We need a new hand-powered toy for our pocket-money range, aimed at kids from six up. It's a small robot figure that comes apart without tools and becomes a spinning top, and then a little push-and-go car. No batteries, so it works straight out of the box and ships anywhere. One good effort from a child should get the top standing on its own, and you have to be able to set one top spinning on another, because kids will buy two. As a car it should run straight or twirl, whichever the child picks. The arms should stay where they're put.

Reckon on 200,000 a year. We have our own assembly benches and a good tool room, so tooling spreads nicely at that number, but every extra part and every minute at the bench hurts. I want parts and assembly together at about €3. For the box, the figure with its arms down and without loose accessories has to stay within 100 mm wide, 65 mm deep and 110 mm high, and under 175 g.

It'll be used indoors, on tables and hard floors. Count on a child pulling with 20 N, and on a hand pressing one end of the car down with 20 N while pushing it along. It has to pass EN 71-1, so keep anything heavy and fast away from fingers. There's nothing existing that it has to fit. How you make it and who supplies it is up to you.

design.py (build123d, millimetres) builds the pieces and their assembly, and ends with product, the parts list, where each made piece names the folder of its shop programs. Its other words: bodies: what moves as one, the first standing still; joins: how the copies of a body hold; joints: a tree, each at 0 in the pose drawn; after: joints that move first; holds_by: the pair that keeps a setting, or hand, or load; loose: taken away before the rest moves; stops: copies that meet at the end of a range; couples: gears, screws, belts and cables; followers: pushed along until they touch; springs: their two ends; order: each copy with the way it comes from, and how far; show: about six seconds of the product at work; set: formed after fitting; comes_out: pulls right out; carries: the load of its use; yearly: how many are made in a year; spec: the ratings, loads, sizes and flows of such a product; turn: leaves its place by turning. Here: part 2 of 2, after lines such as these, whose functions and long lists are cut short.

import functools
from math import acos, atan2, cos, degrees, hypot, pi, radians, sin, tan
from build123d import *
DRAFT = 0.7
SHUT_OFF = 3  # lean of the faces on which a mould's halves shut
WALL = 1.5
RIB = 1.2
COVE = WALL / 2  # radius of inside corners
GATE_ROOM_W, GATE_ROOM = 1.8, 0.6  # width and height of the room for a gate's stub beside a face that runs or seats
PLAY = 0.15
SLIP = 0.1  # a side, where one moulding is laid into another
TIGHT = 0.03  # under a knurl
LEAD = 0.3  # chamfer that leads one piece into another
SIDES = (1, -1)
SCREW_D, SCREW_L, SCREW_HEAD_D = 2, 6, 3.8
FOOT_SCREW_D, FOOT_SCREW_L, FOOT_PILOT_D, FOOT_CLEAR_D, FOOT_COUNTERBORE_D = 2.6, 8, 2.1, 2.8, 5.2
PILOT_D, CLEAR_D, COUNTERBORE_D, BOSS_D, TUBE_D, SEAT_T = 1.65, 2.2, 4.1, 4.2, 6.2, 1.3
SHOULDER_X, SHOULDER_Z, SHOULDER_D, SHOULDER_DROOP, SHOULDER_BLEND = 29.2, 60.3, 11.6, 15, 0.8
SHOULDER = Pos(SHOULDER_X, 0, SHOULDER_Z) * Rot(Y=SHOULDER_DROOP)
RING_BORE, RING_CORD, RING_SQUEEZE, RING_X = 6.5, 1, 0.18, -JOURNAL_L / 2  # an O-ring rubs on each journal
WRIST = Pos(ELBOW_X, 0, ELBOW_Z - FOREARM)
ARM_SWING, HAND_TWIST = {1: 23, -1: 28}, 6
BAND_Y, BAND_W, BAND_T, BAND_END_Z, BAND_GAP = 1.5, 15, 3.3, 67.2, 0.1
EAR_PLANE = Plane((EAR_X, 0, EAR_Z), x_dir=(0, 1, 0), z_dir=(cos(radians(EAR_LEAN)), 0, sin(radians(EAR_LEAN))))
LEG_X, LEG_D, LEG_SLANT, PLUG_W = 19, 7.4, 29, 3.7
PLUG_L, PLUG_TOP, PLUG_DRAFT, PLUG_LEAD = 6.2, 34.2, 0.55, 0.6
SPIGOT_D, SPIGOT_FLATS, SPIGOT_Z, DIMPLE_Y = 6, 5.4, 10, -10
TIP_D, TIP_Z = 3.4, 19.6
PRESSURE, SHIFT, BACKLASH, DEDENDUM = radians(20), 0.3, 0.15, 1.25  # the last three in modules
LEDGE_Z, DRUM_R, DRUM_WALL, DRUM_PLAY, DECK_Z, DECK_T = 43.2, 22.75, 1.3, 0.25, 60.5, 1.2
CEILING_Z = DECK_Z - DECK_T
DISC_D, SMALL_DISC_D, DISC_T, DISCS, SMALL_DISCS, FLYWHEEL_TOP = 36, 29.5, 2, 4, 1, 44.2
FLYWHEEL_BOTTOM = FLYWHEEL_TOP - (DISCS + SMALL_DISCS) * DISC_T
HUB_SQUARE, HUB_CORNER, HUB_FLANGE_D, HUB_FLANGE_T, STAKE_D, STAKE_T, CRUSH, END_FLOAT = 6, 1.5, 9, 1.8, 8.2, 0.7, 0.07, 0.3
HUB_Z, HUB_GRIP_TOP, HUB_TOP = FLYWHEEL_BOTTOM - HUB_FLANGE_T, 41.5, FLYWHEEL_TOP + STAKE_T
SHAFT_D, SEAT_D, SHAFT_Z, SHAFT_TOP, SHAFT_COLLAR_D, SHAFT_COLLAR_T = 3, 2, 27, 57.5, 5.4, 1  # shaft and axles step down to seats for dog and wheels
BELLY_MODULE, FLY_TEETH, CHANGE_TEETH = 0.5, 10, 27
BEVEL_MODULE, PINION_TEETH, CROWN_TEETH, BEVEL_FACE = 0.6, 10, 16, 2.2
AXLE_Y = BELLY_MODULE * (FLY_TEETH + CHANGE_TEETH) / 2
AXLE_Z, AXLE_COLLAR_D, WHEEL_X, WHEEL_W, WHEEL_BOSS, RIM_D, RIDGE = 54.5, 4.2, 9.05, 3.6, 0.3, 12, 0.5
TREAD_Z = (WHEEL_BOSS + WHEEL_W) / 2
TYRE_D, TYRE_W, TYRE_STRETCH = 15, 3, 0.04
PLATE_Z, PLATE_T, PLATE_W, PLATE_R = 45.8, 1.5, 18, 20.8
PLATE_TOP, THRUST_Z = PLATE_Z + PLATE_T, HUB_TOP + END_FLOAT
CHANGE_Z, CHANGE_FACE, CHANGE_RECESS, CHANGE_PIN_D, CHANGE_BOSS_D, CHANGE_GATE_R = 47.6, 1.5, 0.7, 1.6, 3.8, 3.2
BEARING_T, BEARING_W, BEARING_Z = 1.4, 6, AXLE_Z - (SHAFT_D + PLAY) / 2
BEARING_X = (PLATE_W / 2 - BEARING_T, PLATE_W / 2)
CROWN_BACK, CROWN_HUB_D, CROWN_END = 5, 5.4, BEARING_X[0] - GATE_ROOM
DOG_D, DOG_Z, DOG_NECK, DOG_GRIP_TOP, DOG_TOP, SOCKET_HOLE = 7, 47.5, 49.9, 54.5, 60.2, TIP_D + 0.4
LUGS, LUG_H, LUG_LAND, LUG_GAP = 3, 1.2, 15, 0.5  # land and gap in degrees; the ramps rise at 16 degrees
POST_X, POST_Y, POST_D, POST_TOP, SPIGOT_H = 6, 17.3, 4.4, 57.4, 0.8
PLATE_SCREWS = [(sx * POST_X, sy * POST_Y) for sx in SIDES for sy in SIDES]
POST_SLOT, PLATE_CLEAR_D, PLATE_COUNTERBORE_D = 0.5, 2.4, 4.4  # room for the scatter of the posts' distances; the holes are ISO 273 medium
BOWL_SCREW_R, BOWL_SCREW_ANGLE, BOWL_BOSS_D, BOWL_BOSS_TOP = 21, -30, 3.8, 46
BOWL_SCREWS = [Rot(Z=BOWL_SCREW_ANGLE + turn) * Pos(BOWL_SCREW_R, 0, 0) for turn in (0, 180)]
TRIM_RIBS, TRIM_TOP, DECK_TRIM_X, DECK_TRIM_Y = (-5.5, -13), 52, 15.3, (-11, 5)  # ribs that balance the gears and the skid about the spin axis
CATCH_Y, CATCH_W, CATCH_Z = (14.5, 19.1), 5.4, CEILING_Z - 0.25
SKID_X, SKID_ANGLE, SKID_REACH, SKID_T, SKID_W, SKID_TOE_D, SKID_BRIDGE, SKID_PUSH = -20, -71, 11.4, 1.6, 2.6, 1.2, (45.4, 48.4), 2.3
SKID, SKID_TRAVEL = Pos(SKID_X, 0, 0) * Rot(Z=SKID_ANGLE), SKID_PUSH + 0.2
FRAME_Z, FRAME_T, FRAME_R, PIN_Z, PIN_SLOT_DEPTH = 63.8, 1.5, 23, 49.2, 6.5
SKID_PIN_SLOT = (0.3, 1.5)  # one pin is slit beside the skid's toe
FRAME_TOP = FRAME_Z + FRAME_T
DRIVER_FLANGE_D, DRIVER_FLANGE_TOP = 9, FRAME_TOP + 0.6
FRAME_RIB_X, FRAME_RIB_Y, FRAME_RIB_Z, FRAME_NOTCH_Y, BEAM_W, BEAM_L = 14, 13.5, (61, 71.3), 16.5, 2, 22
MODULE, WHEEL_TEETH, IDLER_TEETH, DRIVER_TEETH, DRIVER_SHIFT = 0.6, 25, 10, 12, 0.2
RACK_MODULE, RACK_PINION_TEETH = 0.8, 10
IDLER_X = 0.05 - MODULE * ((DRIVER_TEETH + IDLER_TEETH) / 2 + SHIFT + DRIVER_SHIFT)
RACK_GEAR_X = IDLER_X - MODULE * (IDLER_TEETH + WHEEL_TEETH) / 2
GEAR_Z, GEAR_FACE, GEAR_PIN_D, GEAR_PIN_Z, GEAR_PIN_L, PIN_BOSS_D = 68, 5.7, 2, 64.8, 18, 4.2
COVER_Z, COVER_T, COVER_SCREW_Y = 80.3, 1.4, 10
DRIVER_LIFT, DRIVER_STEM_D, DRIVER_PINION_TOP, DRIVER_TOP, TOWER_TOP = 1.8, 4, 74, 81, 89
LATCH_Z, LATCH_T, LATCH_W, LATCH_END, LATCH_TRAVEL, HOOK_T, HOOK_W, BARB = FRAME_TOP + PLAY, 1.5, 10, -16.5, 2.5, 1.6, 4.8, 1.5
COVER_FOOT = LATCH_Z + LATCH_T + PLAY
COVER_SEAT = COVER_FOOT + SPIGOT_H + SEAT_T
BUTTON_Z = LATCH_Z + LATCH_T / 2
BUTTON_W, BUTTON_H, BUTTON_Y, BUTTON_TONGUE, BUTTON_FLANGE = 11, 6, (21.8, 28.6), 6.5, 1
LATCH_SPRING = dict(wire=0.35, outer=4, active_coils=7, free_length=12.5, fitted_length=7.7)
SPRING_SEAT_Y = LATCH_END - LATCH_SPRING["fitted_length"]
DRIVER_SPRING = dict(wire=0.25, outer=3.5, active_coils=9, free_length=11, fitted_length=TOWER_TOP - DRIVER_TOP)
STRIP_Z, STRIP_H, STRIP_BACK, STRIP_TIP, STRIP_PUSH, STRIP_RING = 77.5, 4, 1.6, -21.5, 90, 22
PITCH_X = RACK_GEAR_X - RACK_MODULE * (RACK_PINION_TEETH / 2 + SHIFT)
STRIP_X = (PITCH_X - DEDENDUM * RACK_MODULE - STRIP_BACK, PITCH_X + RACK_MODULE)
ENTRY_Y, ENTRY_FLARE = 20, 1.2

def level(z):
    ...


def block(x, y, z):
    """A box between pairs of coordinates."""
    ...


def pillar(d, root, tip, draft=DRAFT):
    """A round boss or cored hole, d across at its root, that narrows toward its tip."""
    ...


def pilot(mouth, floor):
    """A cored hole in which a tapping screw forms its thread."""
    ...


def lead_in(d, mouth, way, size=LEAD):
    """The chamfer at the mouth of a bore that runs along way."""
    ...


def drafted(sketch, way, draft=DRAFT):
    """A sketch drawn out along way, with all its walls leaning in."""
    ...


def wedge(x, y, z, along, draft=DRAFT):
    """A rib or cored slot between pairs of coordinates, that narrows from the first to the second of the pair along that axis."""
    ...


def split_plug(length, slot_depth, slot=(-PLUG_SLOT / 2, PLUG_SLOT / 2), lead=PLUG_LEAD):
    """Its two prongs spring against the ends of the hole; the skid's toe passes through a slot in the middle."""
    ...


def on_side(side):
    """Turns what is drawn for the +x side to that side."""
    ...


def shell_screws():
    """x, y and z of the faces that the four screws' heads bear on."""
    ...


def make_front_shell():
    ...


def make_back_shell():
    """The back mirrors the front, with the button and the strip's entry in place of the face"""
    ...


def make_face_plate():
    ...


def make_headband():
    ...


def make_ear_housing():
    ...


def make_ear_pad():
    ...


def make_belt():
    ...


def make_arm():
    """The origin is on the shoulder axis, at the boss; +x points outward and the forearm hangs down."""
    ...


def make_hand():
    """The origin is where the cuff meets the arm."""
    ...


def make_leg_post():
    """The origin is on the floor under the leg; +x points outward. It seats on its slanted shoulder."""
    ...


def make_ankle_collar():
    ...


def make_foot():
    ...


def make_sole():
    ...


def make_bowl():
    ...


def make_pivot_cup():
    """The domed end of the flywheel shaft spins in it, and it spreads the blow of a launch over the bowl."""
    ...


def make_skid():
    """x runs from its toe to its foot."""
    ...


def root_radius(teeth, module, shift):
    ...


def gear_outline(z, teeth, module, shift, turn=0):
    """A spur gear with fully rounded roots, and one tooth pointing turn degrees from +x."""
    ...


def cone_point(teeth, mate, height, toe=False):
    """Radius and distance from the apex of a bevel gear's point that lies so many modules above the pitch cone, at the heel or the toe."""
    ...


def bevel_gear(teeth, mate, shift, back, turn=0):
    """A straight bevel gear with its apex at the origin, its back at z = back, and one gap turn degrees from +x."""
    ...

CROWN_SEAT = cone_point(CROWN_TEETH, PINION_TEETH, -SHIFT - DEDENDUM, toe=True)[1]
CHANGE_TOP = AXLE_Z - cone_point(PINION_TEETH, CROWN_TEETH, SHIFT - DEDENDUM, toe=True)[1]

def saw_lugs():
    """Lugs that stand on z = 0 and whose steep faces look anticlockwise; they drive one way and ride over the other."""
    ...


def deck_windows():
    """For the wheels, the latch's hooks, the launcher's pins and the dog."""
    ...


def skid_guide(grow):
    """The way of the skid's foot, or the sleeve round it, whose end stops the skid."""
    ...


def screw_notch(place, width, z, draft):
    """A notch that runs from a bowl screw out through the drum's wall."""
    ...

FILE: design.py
def make_chassis():
    drum = pillar(2 * DRUM_R, (0, 0, LEDGE_Z), (0, 0, DECK_Z))
    within = pillar(2 * DRUM_R - DRUM_WALL, (0, 0, LEDGE_Z), (0, 0, DECK_Z))
    with BuildPart() as chassis:
        add(drum)
        fillet(faces().sort_by(Axis.Z)[-1].edges(), 0.8)
        add(pillar(2 * (DRUM_R - DRUM_WALL), (0, 0, LEDGE_Z), (0, 0, CEILING_Z)), mode=Mode.SUBTRACT)
        # Screw seats for the gear plate's posts. A round socket beside the crown gear locates the plate, a slot across the diagonal clocks it, and two seats are flat
        socket, located, clocked = POST_D - 2 * (POST_TOP - PLATE_TOP) * tan(radians(DRAFT)) + SLIP, PLATE_SCREWS[0], PLATE_SCREWS[-1]
        for x, y in PLATE_SCREWS:
            add(pillar(TUBE_D, (x, y, CEILING_Z), (x, y, POST_TOP - SPIGOT_H * ((x, y) in (located, clocked)))))
            add(pillar(PLATE_CLEAR_D, (x, y, POST_TOP), (x, y, DECK_Z), 0), mode=Mode.SUBTRACT)
            add(pillar(PLATE_COUNTERBORE_D, (x, y, POST_TOP + SEAT_T), (x, y, DECK_Z), 0), mode=Mode.SUBTRACT)
        with BuildSketch(level(POST_TOP)):
            with Locations(located):
                Circle(socket / 2)
            with Locations(clocked):
                SlotCenterToCenter(POST_SLOT, socket, rotation=degrees(atan2(POST_Y, POST_X)))
        extrude(amount=-SPIGOT_H, mode=Mode.SUBTRACT)
        # Axle bearings, which the gear plate's walls shut
        for sx in SIDES:
            for y in (AXLE_Y, -AXLE_Y):
                add(wedge([sx * x for x in BEARING_X], (y - BEARING_W / 2, y + BEARING_W / 2), (CEILING_Z, BEARING_Z), "z"))
        with BuildSketch(Plane.YZ):
            for side in SIDES:
                SlotCenterPoint((side * AXLE_Y, BEARING_Z), (side * AXLE_Y, AXLE_Z), SHAFT_D + PLAY)
        extrude(amount=PLATE_W / 2, both=True, mode=Mode.SUBTRACT)
        # Room for the crown gear
        crown_d = 2 * cone_point(CROWN_TEETH, PINION_TEETH, 1 - SHIFT)[0]
        add(pillar(crown_d + 0.5, (2, AXLE_Y, AXLE_Z), (CROWN_BACK + 0.4, AXLE_Y, AXLE_Z), 0) & block((0, 9), (0, POST_Y - TUBE_D / 2), (CEILING_Z, DECK_Z)), mode=Mode.SUBTRACT)
        add(wedge((DECK_TRIM_X - RIB / 2, DECK_TRIM_X + RIB / 2), DECK_TRIM_Y, (CEILING_Z, BOWL_BOSS_TOP), "z"))
        # Screw notches down to the bowl's bosses
        for place in BOWL_SCREWS:
            add((place * pillar(TUBE_D + 0.3, (0, 0, CEILING_Z), (0, 0, BOWL_BOSS_TOP))) & within)
            add(screw_notch(place, BOWL_BOSS_D + 2 * PLAY, (BOWL_BOSS_TOP, LEDGE_Z), -5), mode=Mode.SUBTRACT)
            add(screw_notch(place, COUNTERBORE_D - 0.1, (BOWL_BOSS_TOP + SEAT_T, DECK_Z), -DRAFT), mode=Mode.SUBTRACT)
            add(place * pillar(CLEAR_D, (0, 0, BOWL_BOSS_TOP), (0, 0, DECK_Z), 0), mode=Mode.SUBTRACT)
        add(skid_guide(PLAY + RIB) & within)
        add([*deck_windows(), skid_guide(PLAY)], mode=Mode.SUBTRACT)
    return chassis.part


def plate_post():
    """A post of the gear plate, with a cove at its foot and a lead-in at its top."""
    r, top_r = POST_D / 2, POST_D / 2 - (POST_TOP - PLATE_TOP) * tan(radians(DRAFT))
    with BuildPart() as post:
        with BuildSketch(Plane.XZ):
            Polygon((0, PLATE_Z), (r + RIB, PLATE_Z), (r + RIB, PLATE_TOP), (r, PLATE_TOP), (top_r, POST_TOP), (0, POST_TOP), align=None)
            fillet(vertices().sort_by_distance((r, PLATE_TOP))[0], COVE)
            chamfer(vertices().sort_by_distance((top_r, POST_TOP))[0], LEAD)
        revolve(axis=Axis.Z)
    return post.part


def make_gear_plate():
    """A stiff tray on four screws. It carries both the flywheel's upper bearing and the change gear's pin, and so fixes their distance."""
    bore, well = SHAFT_D + PLAY, DOG_Z - 0.5
    with BuildPart() as plate:
        with BuildSketch(level(PLATE_Z)) as floor:
            Rectangle(PLATE_W, 2 * POST_Y + POST_D + 1)
            Circle(PLATE_R, mode=Mode.INTERSECT)
        extrude(amount=PLATE_T)
        outline = Solid.extrude(floor.sketch.face(), (0, 0, DECK_Z - PLATE_Z))
        # Side walls shut the axle bearings, and carry the car's load to the posts
        add([wedge([side * x for x in BEARING_X], (-POST_Y, POST_Y), (PLATE_TOP, BEARING_Z), "z") for side in SIDES])
        add([wedge((-sum(BEARING_X) / 2, sum(BEARING_X) / 2), (y - RIB / 2, y + RIB / 2), (PLATE_TOP, TRIM_TOP), "z") for y in TRIM_RIBS])
        # Walls and ribs meet each other and the floor in coves
        inner = edges().filter_by(lambda e: abs(e.center().X) < sum(BEARING_X) / 2 and abs(e.center().Y) < POST_Y - RIB)
        fillet(inner.filter_by_position(Axis.Z, PLATE_TOP - SLIP, TRIM_TOP - SLIP), COVE)
        add([Pos(x, y, 0) * plate_post() & outline for x, y in PLATE_SCREWS])
        add([pilot((x, y, POST_TOP), (x, y, PLATE_TOP + 1.5)) for x, y in PLATE_SCREWS], mode=Mode.SUBTRACT)
        # The flywheel's bearing; as a car, the hub's smooth end runs on the boss under it
        add(pillar(SHAFT_D + 2, (0, 0, THRUST_Z), (0, 0, PLATE_Z), 0))
        add(pillar(DOG_D + 0.2, (0, 0, well), (0, 0, PLATE_TOP), 0), mode=Mode.SUBTRACT)
        add([pillar(bore, (0, 0, THRUST_Z), (0, 0, well), 0), lead_in(bore, (0, 0, THRUST_Z), (0, 0, 1))], mode=Mode.SUBTRACT)
        # Blind seat of the change gear's pin, in a well that clears the stub of that gear's gate
        add(pillar(2 * CHANGE_GATE_R + GATE_ROOM_W, (0, AXLE_Y, CHANGE_Z - GATE_ROOM), (0, AXLE_Y, PLATE_TOP), 0), mode=Mode.SUBTRACT)
        seat, top = CHANGE_PIN_D - TIGHT, CHANGE_Z + CHANGE_RECESS - SLIP / 2
        add(pillar(CHANGE_BOSS_D, (0, AXLE_Y, THRUST_Z), (0, AXLE_Y, top), 0))
        add([pillar(seat, (0, AXLE_Y, PLATE_Z), (0, AXLE_Y, top), 0), lead_in(seat, (0, AXLE_Y, top), (0, 0, -1), 0.15)], mode=Mode.SUBTRACT)
    return plate.part


def flywheel_disc(d):
    with BuildPart() as disc:
        Cylinder(d / 2, DISC_T, align=(Align.CENTER, Align.CENTER, Align.MIN))
        extrude(disc_hole(), amount=DISC_T, dir=(0, 0, 1), mode=Mode.SUBTRACT)
    return disc.part


def disc_hole(grow=0):
    """A square hole with round corners, which keys a disc to the hub."""
    with BuildSketch() as hole:
        RectangleRounded(HUB_SQUARE + 2 * grow, HUB_SQUARE + 2 * grow, HUB_CORNER + grow)
    return hole.sketch


def make_flywheel_disc():
    return flywheel_disc(DISC_D)


def make_small_flywheel_disc():
    return flywheel_disc(SMALL_DISC_D)


def flywheel_hub(stud):
    """The hub as moulded, with a stud of this length above the discs. Its flange lies on the shaft's collar."""
    top, bore = FLYWHEEL_TOP + stud, SHAFT_D - TIGHT
    with BuildPart() as hub:
        add(pillar(HUB_FLANGE_D, (0, 0, HUB_Z), (0, 0, FLYWHEEL_BOTTOM), 0))
        add(drafted(level(FLYWHEEL_BOTTOM) * disc_hole(-0.02), (0, 0, top - FLYWHEEL_BOTTOM), PLUG_DRAFT))
        # Four crush ribs centre the discs
        with BuildSketch(level(FLYWHEEL_BOTTOM)):
            Rectangle(HUB_SQUARE + CRUSH, 0.8)
            Rectangle(0.8, HUB_SQUARE + CRUSH)
        extrude(amount=FLYWHEEL_TOP - FLYWHEEL_BOTTOM)
        add([pillar(bore, (0, 0, HUB_Z), (0, 0, HUB_GRIP_TOP), 0), lead_in(bore, (0, 0, HUB_Z), (0, 0, 1))], mode=Mode.SUBTRACT)
        add(pillar(bore, (0, 0, HUB_GRIP_TOP), (0, 0, top), -DRAFT), mode=Mode.SUBTRACT)
    return hub.part


def make_flywheel_hub():
    """Its stud is heat-staked to a smooth flange over the discs."""
    with BuildPart() as hub:
        add(flywheel_hub(STAKE_T))
        with BuildSketch(level(FLYWHEEL_TOP)):
            Circle(STAKE_D / 2)
            Circle(SHAFT_D / 2 + 1, mode=Mode.SUBTRACT)
        extrude(amount=STAKE_T)
    return hub.part


def seat_profile(step, end):
    """From the full diameter at step down to a seat, and on to its chamfered end."""
    return [(SHAFT_D / 2, step), (SEAT_D / 2, step), (SEAT_D / 2, end - LEAD), (SEAT_D / 2 - LEAD, end), (0, end)]


def collar_profile(d, top):
    return [(SHAFT_D / 2, top - SHAFT_COLLAR_T), (d / 2, top - SHAFT_COLLAR_T), (d / 2, top), (SHAFT_D / 2, top)]


def make_flywheel_shaft():
    """A domed pivot, a collar that carries the hub, and a step for the dog; knurled under both."""
    r = SHAFT_D / 2
    with BuildPart() as shaft:
        with BuildSketch(Plane.XZ):
            with BuildLine():
                Polyline((r, SHAFT_Z + r), *collar_profile(SHAFT_COLLAR_D, HUB_Z), *seat_profile(DOG_Z, SHAFT_TOP), (0, SHAFT_Z))
                RadiusArc((r, SHAFT_Z + r), (0, SHAFT_Z), r)
            make_face()
        revolve(axis=Axis.Z)
    return shaft.part


def make_axle():
    """The origin is at its middle. The wheels stop on its steps and the crown gear on its collar; it is knurled under each."""
    seat = seat_profile(WHEEL_X, WHEEL_X + WHEEL_W)
    with BuildPart() as axle:
        with BuildSketch(Plane.XZ):
            Polygon(*((r, -z) for r, z in seat[::-1]), *collar_profile(AXLE_COLLAR_D, CROWN_SEAT), *seat, align=None)
        revolve(axis=Axis.Z)
    return axle.part


def make_dog():
    """It is also the flywheel's pinion. It takes the driver's lugs, or in its socket the tip of a second belly."""
    floor, bore = DOG_TOP - LUG_H, SEAT_D - TIGHT
    with BuildPart() as dog:
        extrude(gear_outline(DOG_Z, FLY_TEETH, BELLY_MODULE, SHIFT, 90), amount=DOG_NECK - DOG_Z, dir=(0, 0, 1))
        # The teeth are chamfered to slide into mesh
        add(pillar(BELLY_MODULE * (FLY_TEETH + 1), (0, 0, DOG_Z), (0, 0, DOG_NECK), -55), mode=Mode.INTERSECT)
        add(pillar(DOG_D, (0, 0, floor), (0, 0, DOG_NECK)))
        add([Pos(0, 0, floor) * lug for lug in saw_lugs()])
        add(pillar(SOCKET_HOLE, (0, 0, floor), (0, 0, SHAFT_TOP), 0), mode=Mode.SUBTRACT)
        add([pillar(bore, (0, 0, DOG_Z), (0, 0, DOG_GRIP_TOP), 0), lead_in(bore, (0, 0, DOG_Z), (0, 0, 1), 0.15)], mode=Mode.SUBTRACT)
        add(pillar(bore, (0, 0, DOG_GRIP_TOP), (0, 0, SHAFT_TOP), -DRAFT), mode=Mode.SUBTRACT)
    return dog.part


def change_recess():
    """Room under the change gear for the boss that holds its pin."""
    return pillar(CHANGE_BOSS_D + 0.4, (0, 0, CHANGE_Z), (0, 0, CHANGE_Z + CHANGE_RECESS), 0)


def make_change_gear():
    """A spur wheel for the flywheel, and on it the bevel pinion for the crown gear."""
    back = AXLE_Z - CHANGE_Z - CHANGE_FACE
    with BuildPart() as gear:
        extrude(gear_outline(CHANGE_Z, CHANGE_TEETH, BELLY_MODULE, -SHIFT, 180 / CHANGE_TEETH - 90), amount=CHANGE_FACE, dir=(0, 0, 1))
        add(Pos(0, 0, AXLE_Z) * Rot(X=180) * bevel_gear(PINION_TEETH, CROWN_TEETH, SHIFT, back, 180 / PINION_TEETH))
        add(pillar(CHANGE_PIN_D + PLAY, (0, 0, CHANGE_Z), (0, 0, AXLE_Z), 0), mode=Mode.SUBTRACT)
        add(change_recess(), mode=Mode.SUBTRACT)
    return gear.part


def make_change_gear_pin():
    """Its knurled tip bottoms in the gear plate, which leaves the gear free under its head."""
    r, head, head_r = CHANGE_PIN_D / 2, CHANGE_TOP + SLIP, 1.3
    with BuildPart() as pin:
        with BuildSketch(Plane.XZ):
            Polygon((0, PLATE_Z), (r - 0.2, PLATE_Z), (r, PLATE_Z + 0.2), (r, head), (head_r, head), (head_r, head + 0.3), (head_r - 0.25, head + 0.55), (0, head + 0.55), align=None)
        revolve(axis=Axis.Z)
    return pin.part


def make_crown_gear():
    """z runs along the axle, from the change gear's axis. The hub's end runs free; knurl and axle take the teeth's thrust to the far wheel's boss."""
    bore = SHAFT_D - TIGHT
    with BuildPart() as crown:
        add(bevel_gear(CROWN_TEETH, PINION_TEETH, -SHIFT, CROWN_BACK))
        add(pillar(CROWN_HUB_D, (0, 0, CROWN_BACK), (0, 0, CROWN_END)))
        add([pillar(bore, (0, 0, 0), (0, 0, CROWN_END), 0), lead_in(bore, (0, 0, CROWN_SEAT), (0, 0, 1), 0.2)], mode=Mode.SUBTRACT)
    return crown.part


def rim_line(scale=1):
    """Radii and heights across the rim; the ridge round its middle keeps the tyre on."""
    r = scale * RIM_D / 2
    return [(r, WHEEL_BOSS), (r, TREAD_Z - 0.8), (r + RIDGE, TREAD_Z - 0.2), (r + RIDGE, TREAD_Z + 0.2), (r, TREAD_Z + 0.8), (r, WHEEL_W)]


def make_wheel():
    """z runs outward from its boss, which is all that meets the bearing."""
    with BuildPart() as wheel:
        with BuildSketch(Plane.XZ):
            bore, hub, rim, web = (SEAT_D - TIGHT) / 2, 2.3, RIM_D / 2 - RIB, WHEEL_BOSS + WALL
            Polygon((bore, 0.15), (bore + 0.15, 0), (hub, 0), (hub, WHEEL_BOSS), *rim_line(), (rim, WHEEL_W), (rim - 0.1, web), (hub + 0.1, web), (hub, WHEEL_W), (bore, WHEEL_W), align=None)
        revolve(axis=Axis.Z)
    return wheel.part


def make_tyre():
    """It is drawn as moulded, and is stretched onto its rim."""
    with BuildPart() as tyre:
        with BuildSketch(Plane.XZ):
            with Locations((0, TREAD_Z)):
                Rectangle(TYRE_D / 2, TYRE_W, align=(Align.MIN, Align.CENTER))
            fillet(vertices().group_by(Axis.X)[-1], 0.6)
            Polygon((0, WHEEL_BOSS), *rim_line(1 - TYRE_STRETCH), (0, WHEEL_W), align=None, mode=Mode.SUBTRACT)
        revolve(axis=Axis.Z)
    return tyre.part


def frame_notches(z):
    """Ways for the latch's hooks, its spring and its button."""
    return [wedge((-CATCH_W / 2, CATCH_W / 2), (SPRING_SEAT_Y, BARB + 0.2 - CATCH_Y[0]), z, "z", -DRAFT), block((-CATCH_W / 2, CATCH_W / 2), (CATCH_Y[0], 30), z),
            block((-BUTTON_W / 2 - BUTTON_FLANGE - 0.4, BUTTON_W / 2 + BUTTON_FLANGE + 0.4), (BUTTON_Y[0] - LATCH_TRAVEL - 0.5, 30), z)]


def make_launcher_frame():
    z, pocket_top, length = (FRAME_Z, FRAME_TOP), BUTTON_Z + LATCH_SPRING["outer"] / 2, FRAME_Z - PIN_Z
    open_pin = split_plug(length, PIN_SLOT_DEPTH)
    skid_pin = split_plug(length, PIN_SLOT_DEPTH, SKID_PIN_SLOT, PLUG_LEAD / 2)
    with BuildPart() as frame:
        add(pillar(2 * FRAME_R, (0, 0, FRAME_Z), (0, 0, FRAME_TOP), 0))
        # A pocket at the front takes the latch spring, so that the launcher is a closed unit
        cheek = CATCH_W / 2 + RIB
        add(wedge((-cheek, cheek), (SPRING_SEAT_Y - RIB, LATCH_END - LATCH_TRAVEL - 0.5), (FRAME_Z, pocket_top), "z"))
        add(frame_notches((FRAME_Z, pocket_top)), mode=Mode.SUBTRACT)
        add([block((sx * FRAME_RIB_X - RIB / 2, sx * FRAME_RIB_X + RIB / 2), (sy * FRAME_NOTCH_Y, sy * 30), z) for sx in SIDES for sy in SIDES], mode=Mode.SUBTRACT)
        # Two pins key the belly: in its deck as a figure, in its leg holes as a car. Their beams rest on the deck
        # Both grip the car. One passes its skid; the other is slit off centre, and its thick prong holds the skid out
        for side, pin in zip(SIDES, (open_pin, skid_pin)):
            add(on_side(side) * wedge((LEG_X - BEAM_W / 2, LEG_X + BEAM_W / 2), (-BEAM_L / 2, BEAM_L / 2), (FRAME_Z, DECK_Z), "z"))
            add(on_side(side) * Pos(LEG_X, 0, PIN_Z) * Rot(X=180) * pin)
        # Bearing of the driver
        add(pillar(DOG_D + 2.8, (0, 0, FRAME_Z), (0, 0, FRAME_Z - 1), 2))
        add([pillar(DOG_D + PLAY, (0, 0, FRAME_Z - 1), (0, 0, FRAME_TOP), 0), lead_in(DOG_D + PLAY, (0, 0, FRAME_TOP), (0, 0, -1))], mode=Mode.SUBTRACT)
        # Bosses for the gears' pins, which the cover shuts in
        seat, top = GEAR_PIN_D + SLIP / 2, GEAR_Z - PLAY
        for x, d in ((RACK_GEAR_X, 4.6), (IDLER_X, 4)):
            add(pillar(d, (x, 0, FRAME_TOP), (x, 0, top)))
            add([pillar(seat, (x, 0, GEAR_PIN_Z), (x, 0, top), 0), lead_in(seat, (x, 0, top), (0, 0, -1), 0.2)], mode=Mode.SUBTRACT)
        # Bosses for the cover's screws, which also guide the latch and locate the cover
        for side in SIDES:
            y, low, high = side * COVER_SCREW_Y, FRAME_Z - 1.5, COVER_FOOT + SPIGOT_H
            add([pillar(BOSS_D, (0, y, FRAME_TOP), (0, y, high)), pillar(BOSS_D, (0, y, FRAME_Z), (0, y, low))])
            add(pilot((0, y, high), (0, y, low)), mode=Mode.SUBTRACT)
    return frame.part


def make_launcher_cover():
    top, pin_top, stop = COVER_Z + COVER_T, GEAR_PIN_Z + GEAR_PIN_L, DRIVER_PINION_TOP + DRIVER_LIFT
    with BuildPart() as cover:
        with BuildSketch(level(COVER_Z)):
            Polygon((RACK_GEAR_X - 3.5, -3), (-2, -COVER_SCREW_Y - 4.5), (4.5, -COVER_SCREW_Y - 4.5), (4.5, COVER_SCREW_Y + 4.5), (-2, COVER_SCREW_Y + 4.5), (RACK_GEAR_X - 3.5, 3), align=None)
            fillet(vertices(), 3)
        extrude(amount=COVER_T, dir=(0, 0, 1))
        # Tower for the driver's stem and spring; its lower end stops the driver
        add(pillar(DRIVER_STEM_D + 2.6, (0, 0, COVER_Z), (0, 0, stop), 2))
        add(pillar(DRIVER_STEM_D + 2.6, (0, 0, top), (0, 0, TOWER_TOP + RIB)))
        add([pillar(DRIVER_STEM_D + SLIP, (0, 0, stop), (0, 0, TOWER_TOP), PLUG_DRAFT), lead_in(DRIVER_STEM_D + SLIP, (0, 0, stop), (0, 0, 1))], mode=Mode.SUBTRACT)
        # Seats for the gears' pins; the shells cradle the outer one
        seat, over_idler = GEAR_PIN_D + SLIP / 2, GEAR_Z + GEAR_FACE + PLAY
        add(pillar(PIN_BOSS_D, (IDLER_X, 0, COVER_Z), (IDLER_X, 0, over_idler)))
        for x, mouth in ((RACK_GEAR_X, COVER_Z), (IDLER_X, over_idler)):
            add(pillar(PIN_BOSS_D, (x, 0, top), (x, 0, pin_top + RIB), 0))
            add([pillar(seat, (x, 0, GEAR_Z), (x, 0, pin_top + 2 * SLIP), 0), lead_in(seat, (x, 0, mouth), (0, 0, 1))], mode=Mode.SUBTRACT)
        # Screw tubes, whose feet fit over the frame's bosses and hold the latch down
        for side in SIDES:
            y, socket = side * COVER_SCREW_Y, BOSS_D + SLIP / 2
            add(pillar(TUBE_D + 0.5, (0, y, COVER_Z), (0, y, COVER_FOOT)))
            add([pillar(socket, (0, y, COVER_FOOT), (0, y, COVER_FOOT + SPIGOT_H), 0), lead_in(socket, (0, y, COVER_FOOT), (0, 0, 1))], mode=Mode.SUBTRACT)
            add(pillar(COUNTERBORE_D, (0, y, COVER_SEAT), (0, y, top), -DRAFT), mode=Mode.SUBTRACT)
            add(pillar(CLEAR_D, (0, y, COVER_FOOT), (0, y, top), 0), mode=Mode.SUBTRACT)
    return cover.part


def gear_bore(height):
    return [pillar(GEAR_PIN_D + PLAY, (0, 0, 0), (0, 0, height), 0), lead_in(GEAR_PIN_D + PLAY, (0, 0, 0), (0, 0, 1), 0.2)]


def make_rack_gear():
    height = COVER_Z - PLAY - GEAR_Z
    with BuildPart() as gear:
        extrude(gear_outline(0, WHEEL_TEETH, MODULE, -SHIFT), amount=GEAR_FACE, dir=(0, 0, 1))
        extrude(gear_outline(GEAR_FACE, RACK_PINION_TEETH, RACK_MODULE, SHIFT), amount=height - GEAR_FACE, dir=(0, 0, 1))
        add(gear_bore(height), mode=Mode.SUBTRACT)
        # The wheel is cored out between hub and rim
        floor, rim = (0, 0, GEAR_FACE - WALL), root_radius(WHEEL_TEETH, MODULE, -SHIFT) - WALL
        add(pillar(2 * rim, (0, 0, 0), floor) - pillar(GEAR_PIN_D + 2 * WALL, (0, 0, 0), floor, -DRAFT), mode=Mode.SUBTRACT)
    return gear.part


def make_idler():
    with BuildPart() as gear:
        extrude(gear_outline(0, IDLER_TEETH, MODULE, SHIFT, 180 / IDLER_TEETH), amount=GEAR_FACE, dir=(0, 0, 1))
        add(gear_bore(GEAR_FACE), mode=Mode.SUBTRACT)
    return gear.part


def make_driver():
    """Its long pinion stays in mesh while it rides up over the dog's lugs, or over the belly's dome as a car."""
    nose, flange = DOG_TOP + 0.1, DRIVER_FLANGE_TOP
    with BuildPart() as driver:
        add(pillar(DOG_D, (0, 0, nose), (0, 0, FRAME_TOP), 0))
        add([Pos(0, 0, nose) * Rot(Z=LUG_GAP) * Rot(X=180) * lug for lug in saw_lugs()])
        add(pillar(DRIVER_FLANGE_D, (0, 0, FRAME_TOP), (0, 0, flange), 0))
        extrude(gear_outline(flange, DRIVER_TEETH, MODULE, DRIVER_SHIFT), amount=DRIVER_PINION_TOP - flange, dir=(0, 0, 1))
        add(pillar(DRIVER_STEM_D, (0, 0, DRIVER_PINION_TOP), (0, 0, DRIVER_TOP)))
        add(pillar(2.8, (0, 0, DRIVER_TOP), (0, 0, DRIVER_TOP + 1.5), 8))
        add(pillar(SOCKET_HOLE, (0, 0, nose), (0, 0, nose + 3), 0), mode=Mode.SUBTRACT)
        add(pillar(2.8, (0, 0, nose + 3), (0, 0, DRIVER_PINION_TOP - 1)), mode=Mode.SUBTRACT)
    return driver.part


def hook_backs():
    """Where the two hooks' barbs begin; both point to the back."""
    return [-CATCH_Y[0] - 0.1, CATCH_Y[1] - 0.1]


def hook_taper():
    """The hooks' width, which narrows from their roots down; the mould's halves shut in line with their sides."""
    root, tip = HOOK_W / 2, HOOK_W / 2 - (LATCH_Z - CATCH_Z + 4) * tan(radians(SHUT_OFF))
    half = [(root, LATCH_Z + LATCH_T), (root, LATCH_Z), (tip, CATCH_Z - 4)]
    with BuildPart() as taper:
        with BuildSketch(Plane.XZ):
            Polygon(*half, *((-x, z) for x, z in half[::-1]), align=None)
        extrude(amount=FRAME_R, both=True)
    return taper.part


def barb_windows():
    """The mould reaches the barbs' upper faces through these."""
    top, reach = LATCH_Z + LATCH_T, BARB + (LATCH_Z - CATCH_Z) * tan(radians(SHUT_OFF))
    with BuildPart() as windows:
        with BuildSketch(Plane.YZ):
            for y in hook_backs():
                Polygon((y, CATCH_Z), (y + BARB, CATCH_Z), (y + reach, LATCH_Z), (y + reach, top), (y - 0.1, top), (y - 0.1, LATCH_Z), align=None)
        extrude(amount=HOOK_W, both=True)
        add(hook_taper(), mode=Mode.INTERSECT)
    return windows.solids()


def latch_openings():
    with BuildSketch(level(LATCH_Z)) as openings:
        with Locations((-2.2, LATCH_TRAVEL / 2)):
            RectangleRounded(14.2, DRIVER_FLANGE_D + 0.8 + LATCH_TRAVEL, 2)
        with Locations(*[(0, side * COVER_SCREW_Y + LATCH_TRAVEL / 2) for side in SIDES]):
            SlotCenterToCenter(LATCH_TRAVEL - 2 * SLIP, BOSS_D + 0.25, rotation=90)
    return openings.sketch


def make_latch():
    with BuildPart() as latch:
        with BuildSketch(level(LATCH_Z)):
            with Locations((0, LATCH_END)):
                Rectangle(LATCH_W, BUTTON_Y[0] - LATCH_END, align=(Align.CENTER, Align.MIN))
                Rectangle(2.6, 2 * (LATCH_SPRING["fitted_length"] - LATCH_TRAVEL - 0.5))  # pilot of the spring
            with Locations((-2.2, LATCH_TRAVEL / 2)):
                RectangleRounded(18.6, 16.8, 3)
            with Locations((0, BUTTON_Y[0])):
                Rectangle(BUTTON_TONGUE - 2 * SLIP, 8)
        extrude(amount=LATCH_T)
        extrude(latch_openings(), amount=LATCH_T, mode=Mode.SUBTRACT)
        add(barb_windows(), mode=Mode.SUBTRACT)
        # Hooks; the deck's windows cam their barbs aside as the belly goes in
        for y in hook_backs():
            with BuildPart(mode=Mode.PRIVATE) as hook:
                with BuildSketch(Plane.YZ):
                    Polygon((y - HOOK_T - 0.15, LATCH_Z), (y - 0.1, LATCH_Z), (y, CATCH_Z), (y + BARB, CATCH_Z), (y + BARB, CATCH_Z - 0.5), (y - 0.4, CATCH_Z - 3), (y - HOOK_T, CATCH_Z - 3), align=None)
                extrude(amount=HOOK_W, both=True)
                add(hook_taper(), mode=Mode.INTERSECT)
            add(hook.part)
    return latch.part


def make_button():
    """z runs from its inner end to the back."""
    with BuildPart() as button:
        with BuildSketch(mode=Mode.PRIVATE) as outline:
            SlotOverall(BUTTON_W, BUTTON_H)
        add(drafted(outline.sketch, (0, 0, BUTTON_Y[1] - BUTTON_Y[0])))
        fillet(faces().sort_by(Axis.Z)[-1].edges(), 1.2)
        # The flange keeps it captive behind the shell, on the latch's tongue
        with BuildSketch():
            SlotOverall(BUTTON_W + 2 * BUTTON_FLANGE, BUTTON_H + 2 * BUTTON_FLANGE)
        extrude(amount=RIB)
        add(block((-BUTTON_TONGUE / 2, BUTTON_TONGUE / 2), (-LATCH_T / 2 - SLIP, LATCH_T / 2 + SLIP), (0, 4.2)), mode=Mode.SUBTRACT)
    return button.part


def coil(spring):
    with BuildPart() as tube:
        with BuildSketch():
            Circle(spring["outer"] / 2)
            Circle(spring["outer"] / 2 - spring["wire"], mode=Mode.SUBTRACT)
        extrude(amount=spring["fitted_length"])
    return tube.part


def make_latch_spring():
    return coil(LATCH_SPRING)


def make_driver_spring():
    return coil(DRIVER_SPRING)

def make_pull_strip():
    """The origin is on the pitch line, beside the pinion, at half height."""
    back, tip = (x - PITCH_X for x in STRIP_X)
    root, pitch, shoulder = back + STRIP_BACK, pi * RACK_MODULE, ENTRY_Y + STRIP_PUSH
    middle, ring = (back + tip) / 2, shoulder + STRIP_RING / 2 + 1
    half = [pitch / 4 - BACKLASH * RACK_MODULE / 2 - x * tan(PRESSURE) for x in (root, tip)]
    with BuildPart() as strip:
        with BuildSketch(level(-STRIP_H / 2)):
            Polygon((back + 0.5, STRIP_TIP), (root, STRIP_TIP), (root, shoulder), (back, shoulder), (back, STRIP_TIP + 1.5), align=None)
            with Locations(*[(0, pitch * (k + 0.5)) for k in range(int(STRIP_TIP / pitch) + 1, int(shoulder / pitch))]):
                Polygon((root, -half[0]), (tip, -half[1]), (tip, half[1]), (root, half[0]), align=None)
            with Locations((middle, shoulder + 2)):
                Rectangle(7, 4)
            with Locations((middle, ring)):
                Circle(STRIP_RING / 2)
                Circle(STRIP_RING / 2 - 2.5, mode=Mode.SUBTRACT)
        extrude(amount=STRIP_H)
    return strip.part


def tapping_screw(d, length):
    top = 0.83 * d
    with BuildPart() as screw:
        with BuildSketch(Plane.XZ):
            Polygon((0, -length), (0.1 * d, -length), (d / 2, 0.8 * d - length), (d / 2, 0), (0.95 * d, 0), (0.95 * d, 0.48 * d), (0.65 * d, top), (0, top), align=None)
        revolve(axis=Axis.Z)
        with BuildSketch(level(top)):
            Rectangle(d, d / 4)
            Rectangle(d / 4, d)
        extrude(amount=-0.45 * d, mode=Mode.SUBTRACT)
    return screw.part


def make_screw():
    return tapping_screw(SCREW_D, SCREW_L)


def make_foot_screw():
    return tapping_screw(FOOT_SCREW_D, FOOT_SCREW_L)


def make_friction_ring():
    with BuildPart() as ring:
        Torus((RING_BORE + RING_CORD) / 2, RING_CORD / 2)
    return ring.part


def make_gear_pin():
    with BuildPart() as pin:
        Cylinder(GEAR_PIN_D / 2, GEAR_PIN_L, align=(Align.CENTER, Align.CENTER, Align.MIN))
        chamfer(edges().filter_by(GeomType.CIRCLE), 0.2)
    return pin.part


def arm_place(side):
    return on_side(side) * SHOULDER * Rot(X=-side * ARM_SWING[side]) * Rot(Y=-SHOULDER_DROOP)


def facing(at, way):
    """Places a piece with its z along way."""
    return Plane(at, z_dir=way).location


WHEEL_PLACES = [facing((sx * WHEEL_X, sy * AXLE_Y, AXLE_Z), (sx, 0, 0)) for sy in SIDES for sx in SIDES]
DISC_LEVELS = [FLYWHEEL_TOP - DISC_T * (k + 1) for k in range(DISCS + SMALL_DISCS)]

if __name__ == "__main__":
    housing, pad, arm, hand = make_ear_housing(), make_ear_pad(), make_arm(), make_hand()
    post, collar, foot, sole = make_leg_post(), make_ankle_collar(), make_foot(), make_sole()
    disc, small_disc, axle, wheel, tyre = make_flywheel_disc(), make_small_flywheel_disc(), make_axle(), make_wheel(), make_tyre()
    screw, foot_screw, pin, ring = make_screw(), make_foot_screw(), make_gear_pin(), make_friction_ring()
    assembly = Compound(children=[
        make_bowl(),  # Bowl-1
        make_pivot_cup(),  # Pivot cup-1
        SKID * make_skid(),  # Skid-1
        make_chassis(),  # Chassis-1
        make_gear_plate(),  # Gear plate-1
        make_flywheel_shaft(),  # Flywheel shaft-1
        make_flywheel_hub(),  # Flywheel hub-1
        *[Pos(0, 0, z) * disc for z in DISC_LEVELS[:DISCS]],  # Flywheel disc
        *[Pos(0, 0, z) * small_disc for z in DISC_LEVELS[DISCS:]],  # Small flywheel disc
        make_dog(),  # Dog-1
        Pos(0, AXLE_Y, 0) * make_change_gear(),  # Change gear-1
        Pos(0, AXLE_Y, 0) * make_change_gear_pin(),  # Change gear pin-1
        *[facing((0, s * AXLE_Y, AXLE_Z), (s, 0, 0)) * axle for s in SIDES],  # Axle
        Pos(0, AXLE_Y, AXLE_Z) * Rot(Y=90) * make_crown_gear(),  # Crown gear-1
        *[place * wheel for place in WHEEL_PLACES],  # Wheel
        *[place * tyre for place in WHEEL_PLACES],  # Tyre
        *[Pos(x, y, POST_TOP + SEAT_T) * screw for x, y in PLATE_SCREWS],  # Screw
        *[place * Pos(0, 0, BOWL_BOSS_TOP + SEAT_T) * screw for place in BOWL_SCREWS],  # Screw
        make_front_shell(),  # Front shell-1
        make_back_shell(),  # Back shell-1
        make_face_plate(),  # Face plate-1
        make_belt(),  # Belt-1
        Pos(0, BAND_Y, 0) * make_headband(),  # Headband-1
        *[Pos(0, BAND_Y, 0) * on_side(s) * EAR_PLANE.location * housing for s in SIDES],  # Ear housing
        *[Pos(0, BAND_Y, 0) * on_side(s) * EAR_PLANE.location * pad for s in SIDES],  # Ear pad
        make_launcher_frame(),  # Launcher frame-1
        make_launcher_cover(),  # Launcher cover-1
        *[Pos(x, 0, GEAR_PIN_Z) * pin for x in (RACK_GEAR_X, IDLER_X)],  # Gear pin
        Pos(RACK_GEAR_X, 0, GEAR_Z) * make_rack_gear(),  # Rack gear-1
        Pos(IDLER_X, 0, GEAR_Z) * make_idler(),  # Idler-1
        make_driver(),  # Driver-1
        Pos(0, 0, DRIVER_TOP) * make_driver_spring(),  # Driver spring-1
        make_latch(),  # Latch-1
        Pos(0, BUTTON_Y[0], BUTTON_Z) * Rot(X=-90) * make_button(),  # Button-1
        facing((0, LATCH_END, BUTTON_Z), (0, -1, 0)) * make_latch_spring(),  # Latch spring-1
        Pos(PITCH_X, 0, STRIP_Z) * make_pull_strip(),  # Pull strip-1
        *[Pos(0, s * COVER_SCREW_Y, COVER_SEAT) * screw for s in SIDES],  # Screw
        *[facing(seat, (0, 1, 0)) * screw for seat in shell_screws()],  # Screw
        *[arm_place(s) * arm for s in SIDES],  # Arm
        *[on_side(s) * SHOULDER * facing((RING_X, 0, 0), (1, 0, 0)) * ring for s in SIDES],  # Friction ring
        *[arm_place(s) * WRIST * Rot(Z=s * HAND_TWIST) * hand for s in SIDES],  # Hand
        *[Pos(s * LEG_X, 0, 0) * on_side(s) * post for s in SIDES],  # Leg post
        *[Pos(s * LEG_X, 0, 0) * collar for s in SIDES],  # Ankle collar
        *[Pos(s * LEG_X, 0, 0) * foot for s in SIDES],  # Foot
        *[Pos(s * LEG_X, 0, 0) * sole for s in SIDES],  # Sole
        *[facing((s * LEG_X, 0, SPIGOT_Z - WALL), (0, 0, -1)) * foot_screw for s in SIDES],  # Foot screw
    ])

RED, BLACK, SILVER, WHITE = "#e8231a plastic", "#232326 plastic", "#b9bcc4 plastic", "#ece9df plastic"
POM, STEEL = "acetal (POM)", "cold-heading steel C10C"
MADE = [
    ("ABS", RED, ["Front shell", "Back shell", "Ear housing", "Bowl", "Foot", "Sole"]),
    ("ABS", BLACK, ["Face plate", "Belt", "Headband", "Ear pad", "Hand", "Ankle collar", "Chassis", "Wheel", "Launcher frame", "Launcher cover", "Button"]),
    ("ABS", SILVER, ["Arm", "Leg post"]),
    (POM, WHITE, ["Gear plate", "Pivot cup", "Dog", "Crown gear", "Idler", "Latch"]),
    (POM, BLACK, ["Pull strip", "Skid"]),
    ("PA6", WHITE, ["Change gear", "Rack gear", "Driver"]),
    ("TPE", "black rubber", ["Tyre"]),
    ("steel DC01", "zinc steel", ["Flywheel disc", "Small flywheel disc"]),
    (STEEL, "nickel", ["Flywheel shaft", "Axle", "Change gear pin"]),
    ("spring steel", "steel", ["Latch spring", "Driver spring"]),
]
UP, DOWN, BACK, FRONT = [0, 0, 1], [0, 0, -1], [0, 1, 0], [0, -1, 0]
DISC_COPIES = [f"Flywheel disc-{k + 1}" for k in range(DISCS)] + [f"Small flywheel disc-{k + 1}" for k in range(SMALL_DISCS)]
RACK_RATIO = degrees(2 / (RACK_MODULE * RACK_PINION_TEETH))  # degrees of the rack gear for each mm of strip
LAUNCH_RATIO = RACK_RATIO * WHEEL_TEETH / DRIVER_TEETH
STROKE = STRIP_PUSH * LAUNCH_RATIO // (360 / LUGS) * (360 / LUGS)  # degrees of the driver, in whole lugs
LIMBS = [(1, 1, "left"), (2, -1, "right")]  # copy, side, name


def way(place, direction):
    return list(((place * Pos(*direction)).position - place.position).normalized())


def put(copies, start=None, travel=20, **more):
    step = {"put": [copies] if isinstance(copies, str) else copies, **more}
    return step | {"from": start, "travel": travel} if start else step


def screws(first, last):
    return [f"Screw-{k}" for k in range(first, last + 1)]


def axle_steps(k, *gear):
    wheels = [(2 * k - 1, 1), (2 * k, -1)]
    return [*({"group": f"wheel {w}", "steps": [put(f"Wheel-{w}"), put(f"Tyre-{w}", [s, 0, 0], 6)]} for w, s in wheels),
            {"group": f"axle {k}", "steps": [put(f"Axle-{k}"), *(put(g, [1, 0, 0]) for g in gear), *(put(f"@wheel {w}", [s, 0, 0], 8) for w, s in wheels)]}]


product = {
    "name": "Three-in-one gyro robot toy",
    "yearly": 200000,
    "pieces": {name: {"folder": name.lower().replace(" ", "_"), "material": material, "finish": finish} for material, finish, names in MADE for name in names}
    | {"Flywheel hub": {"folder": "flywheel_hub", "material": "PA6", "finish": WHITE, "set": True},
       "Screw": {"bought": f"TAPPING {SCREW_D}x{SCREW_L}"}, "Gear pin": {"bought": f"ISO2338 {GEAR_PIN_D}x{GEAR_PIN_L}"},
       "Foot screw": {"bought": f"TAPPING {FOOT_SCREW_D}x{FOOT_SCREW_L}"}, "Friction ring": {"bought": f"ORING {RING_BORE}x{RING_CORD}"}},
    "bodies": {
        "head": ["Front shell-1", "Back shell-1", "Face plate-1", "Belt-1", "Headband-1", "Ear housing-1", "Ear housing-2", "Ear pad-1", "Ear pad-2",
                 "Launcher frame-1", "Launcher cover-1", "Gear pin-1", "Gear pin-2", "Driver spring-1", "Latch spring-1", "Friction ring-1", "Friction ring-2",
                 *screws(7, 12)],
        "belly": ["Bowl-1", "Pivot cup-1", "Chassis-1", "Gear plate-1", "Change gear pin-1", *screws(1, 6)],
        "skid": ["Skid-1"],
        "flywheel": ["Flywheel shaft-1", "Flywheel hub-1", "Dog-1", *DISC_COPIES],
        "change gear": ["Change gear-1"],
        "drive axle": ["Axle-1", "Crown gear-1", "Wheel-1", "Wheel-2", "Tyre-1", "Tyre-2"],
        "free axle": ["Axle-2", "Wheel-3", "Wheel-4", "Tyre-3", "Tyre-4"],
        "strip": ["Pull strip-1"],
        "rack gear": ["Rack gear-1"],
        "idler": ["Idler-1"],
        "driver": ["Driver-1"],
        "latch": ["Latch-1", "Button-1"],
        **{f"{name} arm": [f"Arm-{k}", f"Hand-{k}"] for k, _, name in LIMBS},
        **{f"{name} leg": [f"Leg post-{k}", f"Ankle collar-{k}", f"Foot-{k}", f"Sole-{k}", f"Foot screw-{k}"] for k, _, name in LIMBS},
    },
    "joins": [
        # Shaft, axles and the change gear's pin are knurled where they are pressed in; each press ends on a collar, step or floor
        ["Flywheel hub-1", "Flywheel shaft-1", "press"], ["Dog-1", "Flywheel shaft-1", "press"], ["Change gear pin-1", "Gear plate-1", "press"],
        ["Crown gear-1", "Axle-1", "press"], *([f"Wheel-{k}", f"Axle-{(k + 1) // 2}", "press"] for k in range(1, 5)),
        *([disc, "Flywheel hub-1", "press"] for disc in DISC_COPIES[1:]), [DISC_COPIES[0], "Flywheel hub-1", "stake"], ["Pivot cup-1", "Bowl-1", "press"],
        *([f"Tyre-{k}", f"Wheel-{k}", "press"] for k in range(1, 5)),
        ["Face plate-1", "Front shell-1", "glue"], ["Belt-1", "Front shell-1", "glue"],
        *([f"{a}-{k}", b, "glue"] for k in (1, 2) for a, b in (("Ear pad", "Headband-1"), ("Hand", f"Arm-{k}"))),
    ],
    "joints": [
        {"name": "flywheel", "type": "hinge", "on": "belly", "moves": "flywheel", "at": [0, 0, FLYWHEEL_TOP], "axis": UP},
        {"name": "change gear", "type": "hinge", "on": "belly", "moves": "change gear", "at": [0, AXLE_Y, CHANGE_Z + CHANGE_FACE], "axis": UP},
        {"name": "drive axle", "type": "hinge", "on": "belly", "moves": "drive axle", "at": [0, AXLE_Y, AXLE_Z], "axis": [1, 0, 0]},
        {"name": "free axle", "type": "hinge", "on": "belly", "moves": "free axle", "at": [0, -AXLE_Y, AXLE_Z], "axis": [1, 0, 0]},
        # The belly turns only once it has dropped clear of latch and pins, and then without end
        # As a car it is turned over and takes the launcher's pins in its leg holes, either way round; that is no joint here
        {"name": "top", "type": "turn-slide", "on": "head", "moves": "belly", "at": [0, 0, DECK_Z], "axis": DOWN, "range": {"slide": [0, TIP_Z], "turn": [-1440, 1440]}, "comes_out": True,
         "after": {"button": LATCH_TRAVEL, "top.slide": TIP_Z}, "holds_by": ["Latch-1", "Chassis-1"]},
        # One way round, the car's open pin passes the skid and it runs straight. The other way, the skid pin holds the skid 0.7 beyond the tyres:
        # that lifts the two wheels beside it, and the one driven wheel that is left twirls the car
        {"name": "skid", "type": "slide", "on": "belly", "moves": "skid", "at": list((SKID * Pos(SKID_REACH, 0, CEILING_Z)).position), "axis": UP, "range": [0, SKID_TRAVEL],
         "after": {"button": LATCH_TRAVEL, "top.slide": TIP_Z}},
        {"name": "button", "type": "slide", "on": "head", "moves": "latch", "at": [0, 0, BUTTON_Z], "axis": FRONT, "range": [0, LATCH_TRAVEL]},
        {"name": "pull", "type": "slide", "on": "head", "moves": "strip", "at": [PITCH_X, 0, STRIP_Z], "axis": BACK, "range": [-STRIP_PUSH, 15], "comes_out": True},
        {"name": "rack gear", "type": "hinge", "on": "head", "moves": "rack gear", "at": [RACK_GEAR_X, 0, GEAR_Z + GEAR_FACE], "axis": UP},
        {"name": "idler", "type": "hinge", "on": "head", "moves": "idler", "at": [IDLER_X, 0, GEAR_Z + GEAR_FACE / 2], "axis": UP},
        {"name": "driver", "type": "turn-slide", "on": "head", "moves": "driver", "at": [0, 0, GEAR_Z], "axis": UP, "range": {"slide": [0, DRIVER_LIFT]}},
        *({"name": f"{name} shoulder", "type": "hinge", "on": "head", "moves": f"{name} arm", "at": [s * SHOULDER_X, 0, SHOULDER_Z],
           "axis": [-s * v for v in way(on_side(s) * SHOULDER, (1, 0, 0))], "holds_by": [f"Friction ring-{k}", f"Arm-{k}"]} for k, s, name in LIMBS),
        *({"name": f"{name} leg", "type": "slide", "on": "belly", "moves": f"{name} leg", "at": [s * LEG_X, 0, PLUG_TOP], "axis": DOWN, "range": [0, 12],
           "loose": True, "holds_by": [f"Leg post-{k}", "Bowl-1"]} for k, s, name in LIMBS),
    ],
    "stops": [
        {"joint": "button", "at": 0, "between": ["Latch-1", "Launcher frame-1"]},
        {"joint": "button", "at": LATCH_TRAVEL, "between": ["Latch-1", "Launcher frame-1"]},
        {"joint": "pull", "at": -STRIP_PUSH, "between": ["Pull strip-1", "Back shell-1"]},
        {"joint": "top.slide", "at": 0, "between": ["Launcher frame-1", "Chassis-1"]},
        {"joint": "skid", "at": 0, "between": ["Skid-1", "Bowl-1"]},
        {"joint": "skid", "at": SKID_TRAVEL, "between": ["Skid-1", "Chassis-1"]},
        {"joint": "driver.slide", "at": 0, "between": ["Driver-1", "Launcher frame-1"]},
        {"joint": "driver.slide", "at": DRIVER_LIFT, "between": ["Driver-1", "Launcher cover-1"]},
        *({"joint": f"{name} leg", "at": 0, "between": [f"Leg post-{k}", "Bowl-1"]} for k, _, name in LIMBS),
    ],
    "couples": [
        {"follows": "rack gear", "drive": "pull", "ratio": -RACK_RATIO, "between": ["Rack gear-1", "Pull strip-1"]},
        {"follows": "idler", "drive": "rack gear", "ratio": -WHEEL_TEETH / IDLER_TEETH, "between": ["Idler-1", "Rack gear-1"]},
        {"follows": "driver.turn", "drive": "idler", "ratio": -IDLER_TEETH / DRIVER_TEETH, "between": ["Driver-1", "Idler-1"]},
        {"follows": "change gear", "drive": "flywheel", "ratio": -FLY_TEETH / CHANGE_TEETH, "between": ["Change gear-1", "Dog-1"]},
        {"follows": "drive axle", "drive": "change gear", "ratio": PINION_TEETH / CROWN_TEETH, "between": ["Crown gear-1", "Change gear-1"]},
    ],
    # Driver and dog are a one-way clutch, and so no fixed ratio: on the pull the lugs' steep faces take the flywheel along, turn for turn;
    # on the push, and while the flywheel coasts, the driver rides over the ramps against its spring
    "followers": [{"joint": "driver.slide", "between": ["Driver-1", "Dog-1"], "toward": -1}],
    "springs": [
        {"copy": "Latch spring-1", "from": ["latch", [0, LATCH_END, BUTTON_Z]], "to": ["head", [0, SPRING_SEAT_Y, BUTTON_Z]]},
        {"copy": "Driver spring-1", "from": ["driver", [0, 0, DRIVER_TOP]], "to": ["head", [0, 0, TOWER_TOP]]},
    ],
    "order": [
        {"group": "flywheel", "steps": [put(DISC_COPIES[0]), *(put(disc, DOWN) for disc in DISC_COPIES[1:]), put("Flywheel hub-1", DOWN), put("Flywheel shaft-1", DOWN, 35)]},
        *axle_steps(1, "Crown gear-1"), *axle_steps(2),
        # Every bearing and mesh is greased as it goes in. The dog is pressed in the open, with the shaft's collar on an anvil
        {"group": "gear plate", "steps": [put("Gear plate-1"), put("Change gear-1", UP), put("Change gear pin-1", UP), put("@flywheel", DOWN), put("Dog-1", UP)]},
        {"group": "chassis", "steps": [put("Chassis-1"), put("Skid-1", DOWN), put("@axle 1", DOWN, 25), put("@axle 2", DOWN, 25), put("@gear plate", DOWN, 25), put(screws(1, 4), UP)]},
        {"group": "bowl", "steps": [put("Bowl-1"), put("Pivot cup-1", UP, 25)]},
        {"group": "belly", "steps": [put("@chassis"), put("@bowl", DOWN, 25), put(screws(5, 6), UP, 25)]},
        {"group": "latch", "steps": [put("Latch-1"), put("Button-1", BACK, 8), put("Latch spring-1", FRONT, 8)]},
        {"group": "launcher", "steps": [
            put("Launcher frame-1"), put(["Gear pin-1", "Gear pin-2"], UP), put("@latch", UP, 30), put("Driver-1", UP, 30), put("Idler-1", UP), put("Rack gear-1", UP),
            put("Driver spring-1", UP, 10), put("Launcher cover-1", UP, 25), put(screws(7, 8), UP, 30)]},
        *({"group": f"{name} arm", "steps": [put(f"Arm-{k}"), put(f"Friction ring-{k}", in_place="opened"), put(f"Hand-{k}", way(arm_place(s) * WRIST, DOWN), 8)]} for k, s, name in LIMBS),
        {"group": "head", "steps": [
            put("Front shell-1"), put("Face plate-1", FRONT, 25), put("Belt-1", FRONT, 25), put("@launcher", BACK, 35),
            put("@left arm", BACK, 30), put("@right arm", BACK, 30), put("Headband-1", BACK), put("Back shell-1", BACK, 35), put(screws(9, 12), BACK, 30),
            *(put(f"{piece}-{k}", way(on_side(s) * EAR_PLANE.location, UP), 8) for k, s, _ in LIMBS for piece in ("Ear housing", "Ear pad")),
            put("Pull strip-1", BACK, 50)]},
        put("@head"),
        put("@belly", DOWN, 25, aside={copy: [0, -LATCH_TRAVEL, 0] for copy in ("Latch-1", "Button-1")}),
        *({"group": f"{name} leg", "steps": [put(f"Foot-{k}"), put(f"Ankle collar-{k}", UP, 8), put(f"Leg post-{k}", UP, 14), put(f"Sole-{k}", DOWN, 12),
                                             put(f"Foot screw-{k}", DOWN)]} for k, _, name in LIMBS),
        put("@left leg", DOWN, 12), put("@right leg", DOWN, 12),
    ],
    "show": [
        {"move": {"pull": -STROKE / LAUNCH_RATIO, "left shoulder": 70, "right shoulder": 70}, "seconds": 1.2},
        {"move": {"left leg": 12, "right leg": 12}, "seconds": 0.8},
        {"move": {"pull": 0, "flywheel": -STROKE}, "seconds": 1, "steady": True},
        {"move": {"button": LATCH_TRAVEL, "flywheel": -1.4 * STROKE}, "seconds": 0.4, "steady": True},
        {"move": {"top.slide": TIP_Z, "flywheel": -1.9 * STROKE}, "seconds": 0.5, "steady": True},
        {"move": {"top.turn": 1440, "flywheel": -3.2 * STROKE}, "seconds": 2.1, "steady": True},
    ],
    "carries": [{"on": ["Dog-1"], "newtons": 0.9}],  # a second belly, stacked on this one
    # Loads: a child's pull on the strip, and as a car a hand's 20 N on one axle and the torque at which the tyres skid
    "spec": {"grams": 158, "size": [86, None, 100],
             "loads": [{"joint": "pull", "newtons": 20}, {"on": "Axle-1", "newtons": 20, "way": DOWN}, {"joint": "drive axle", "newton_metres": 0.06}],
             "work": [{"drive": "pull", "by": "hand", "out": "driver.turn", "travel": 3100, "newtons": 20}]},
}
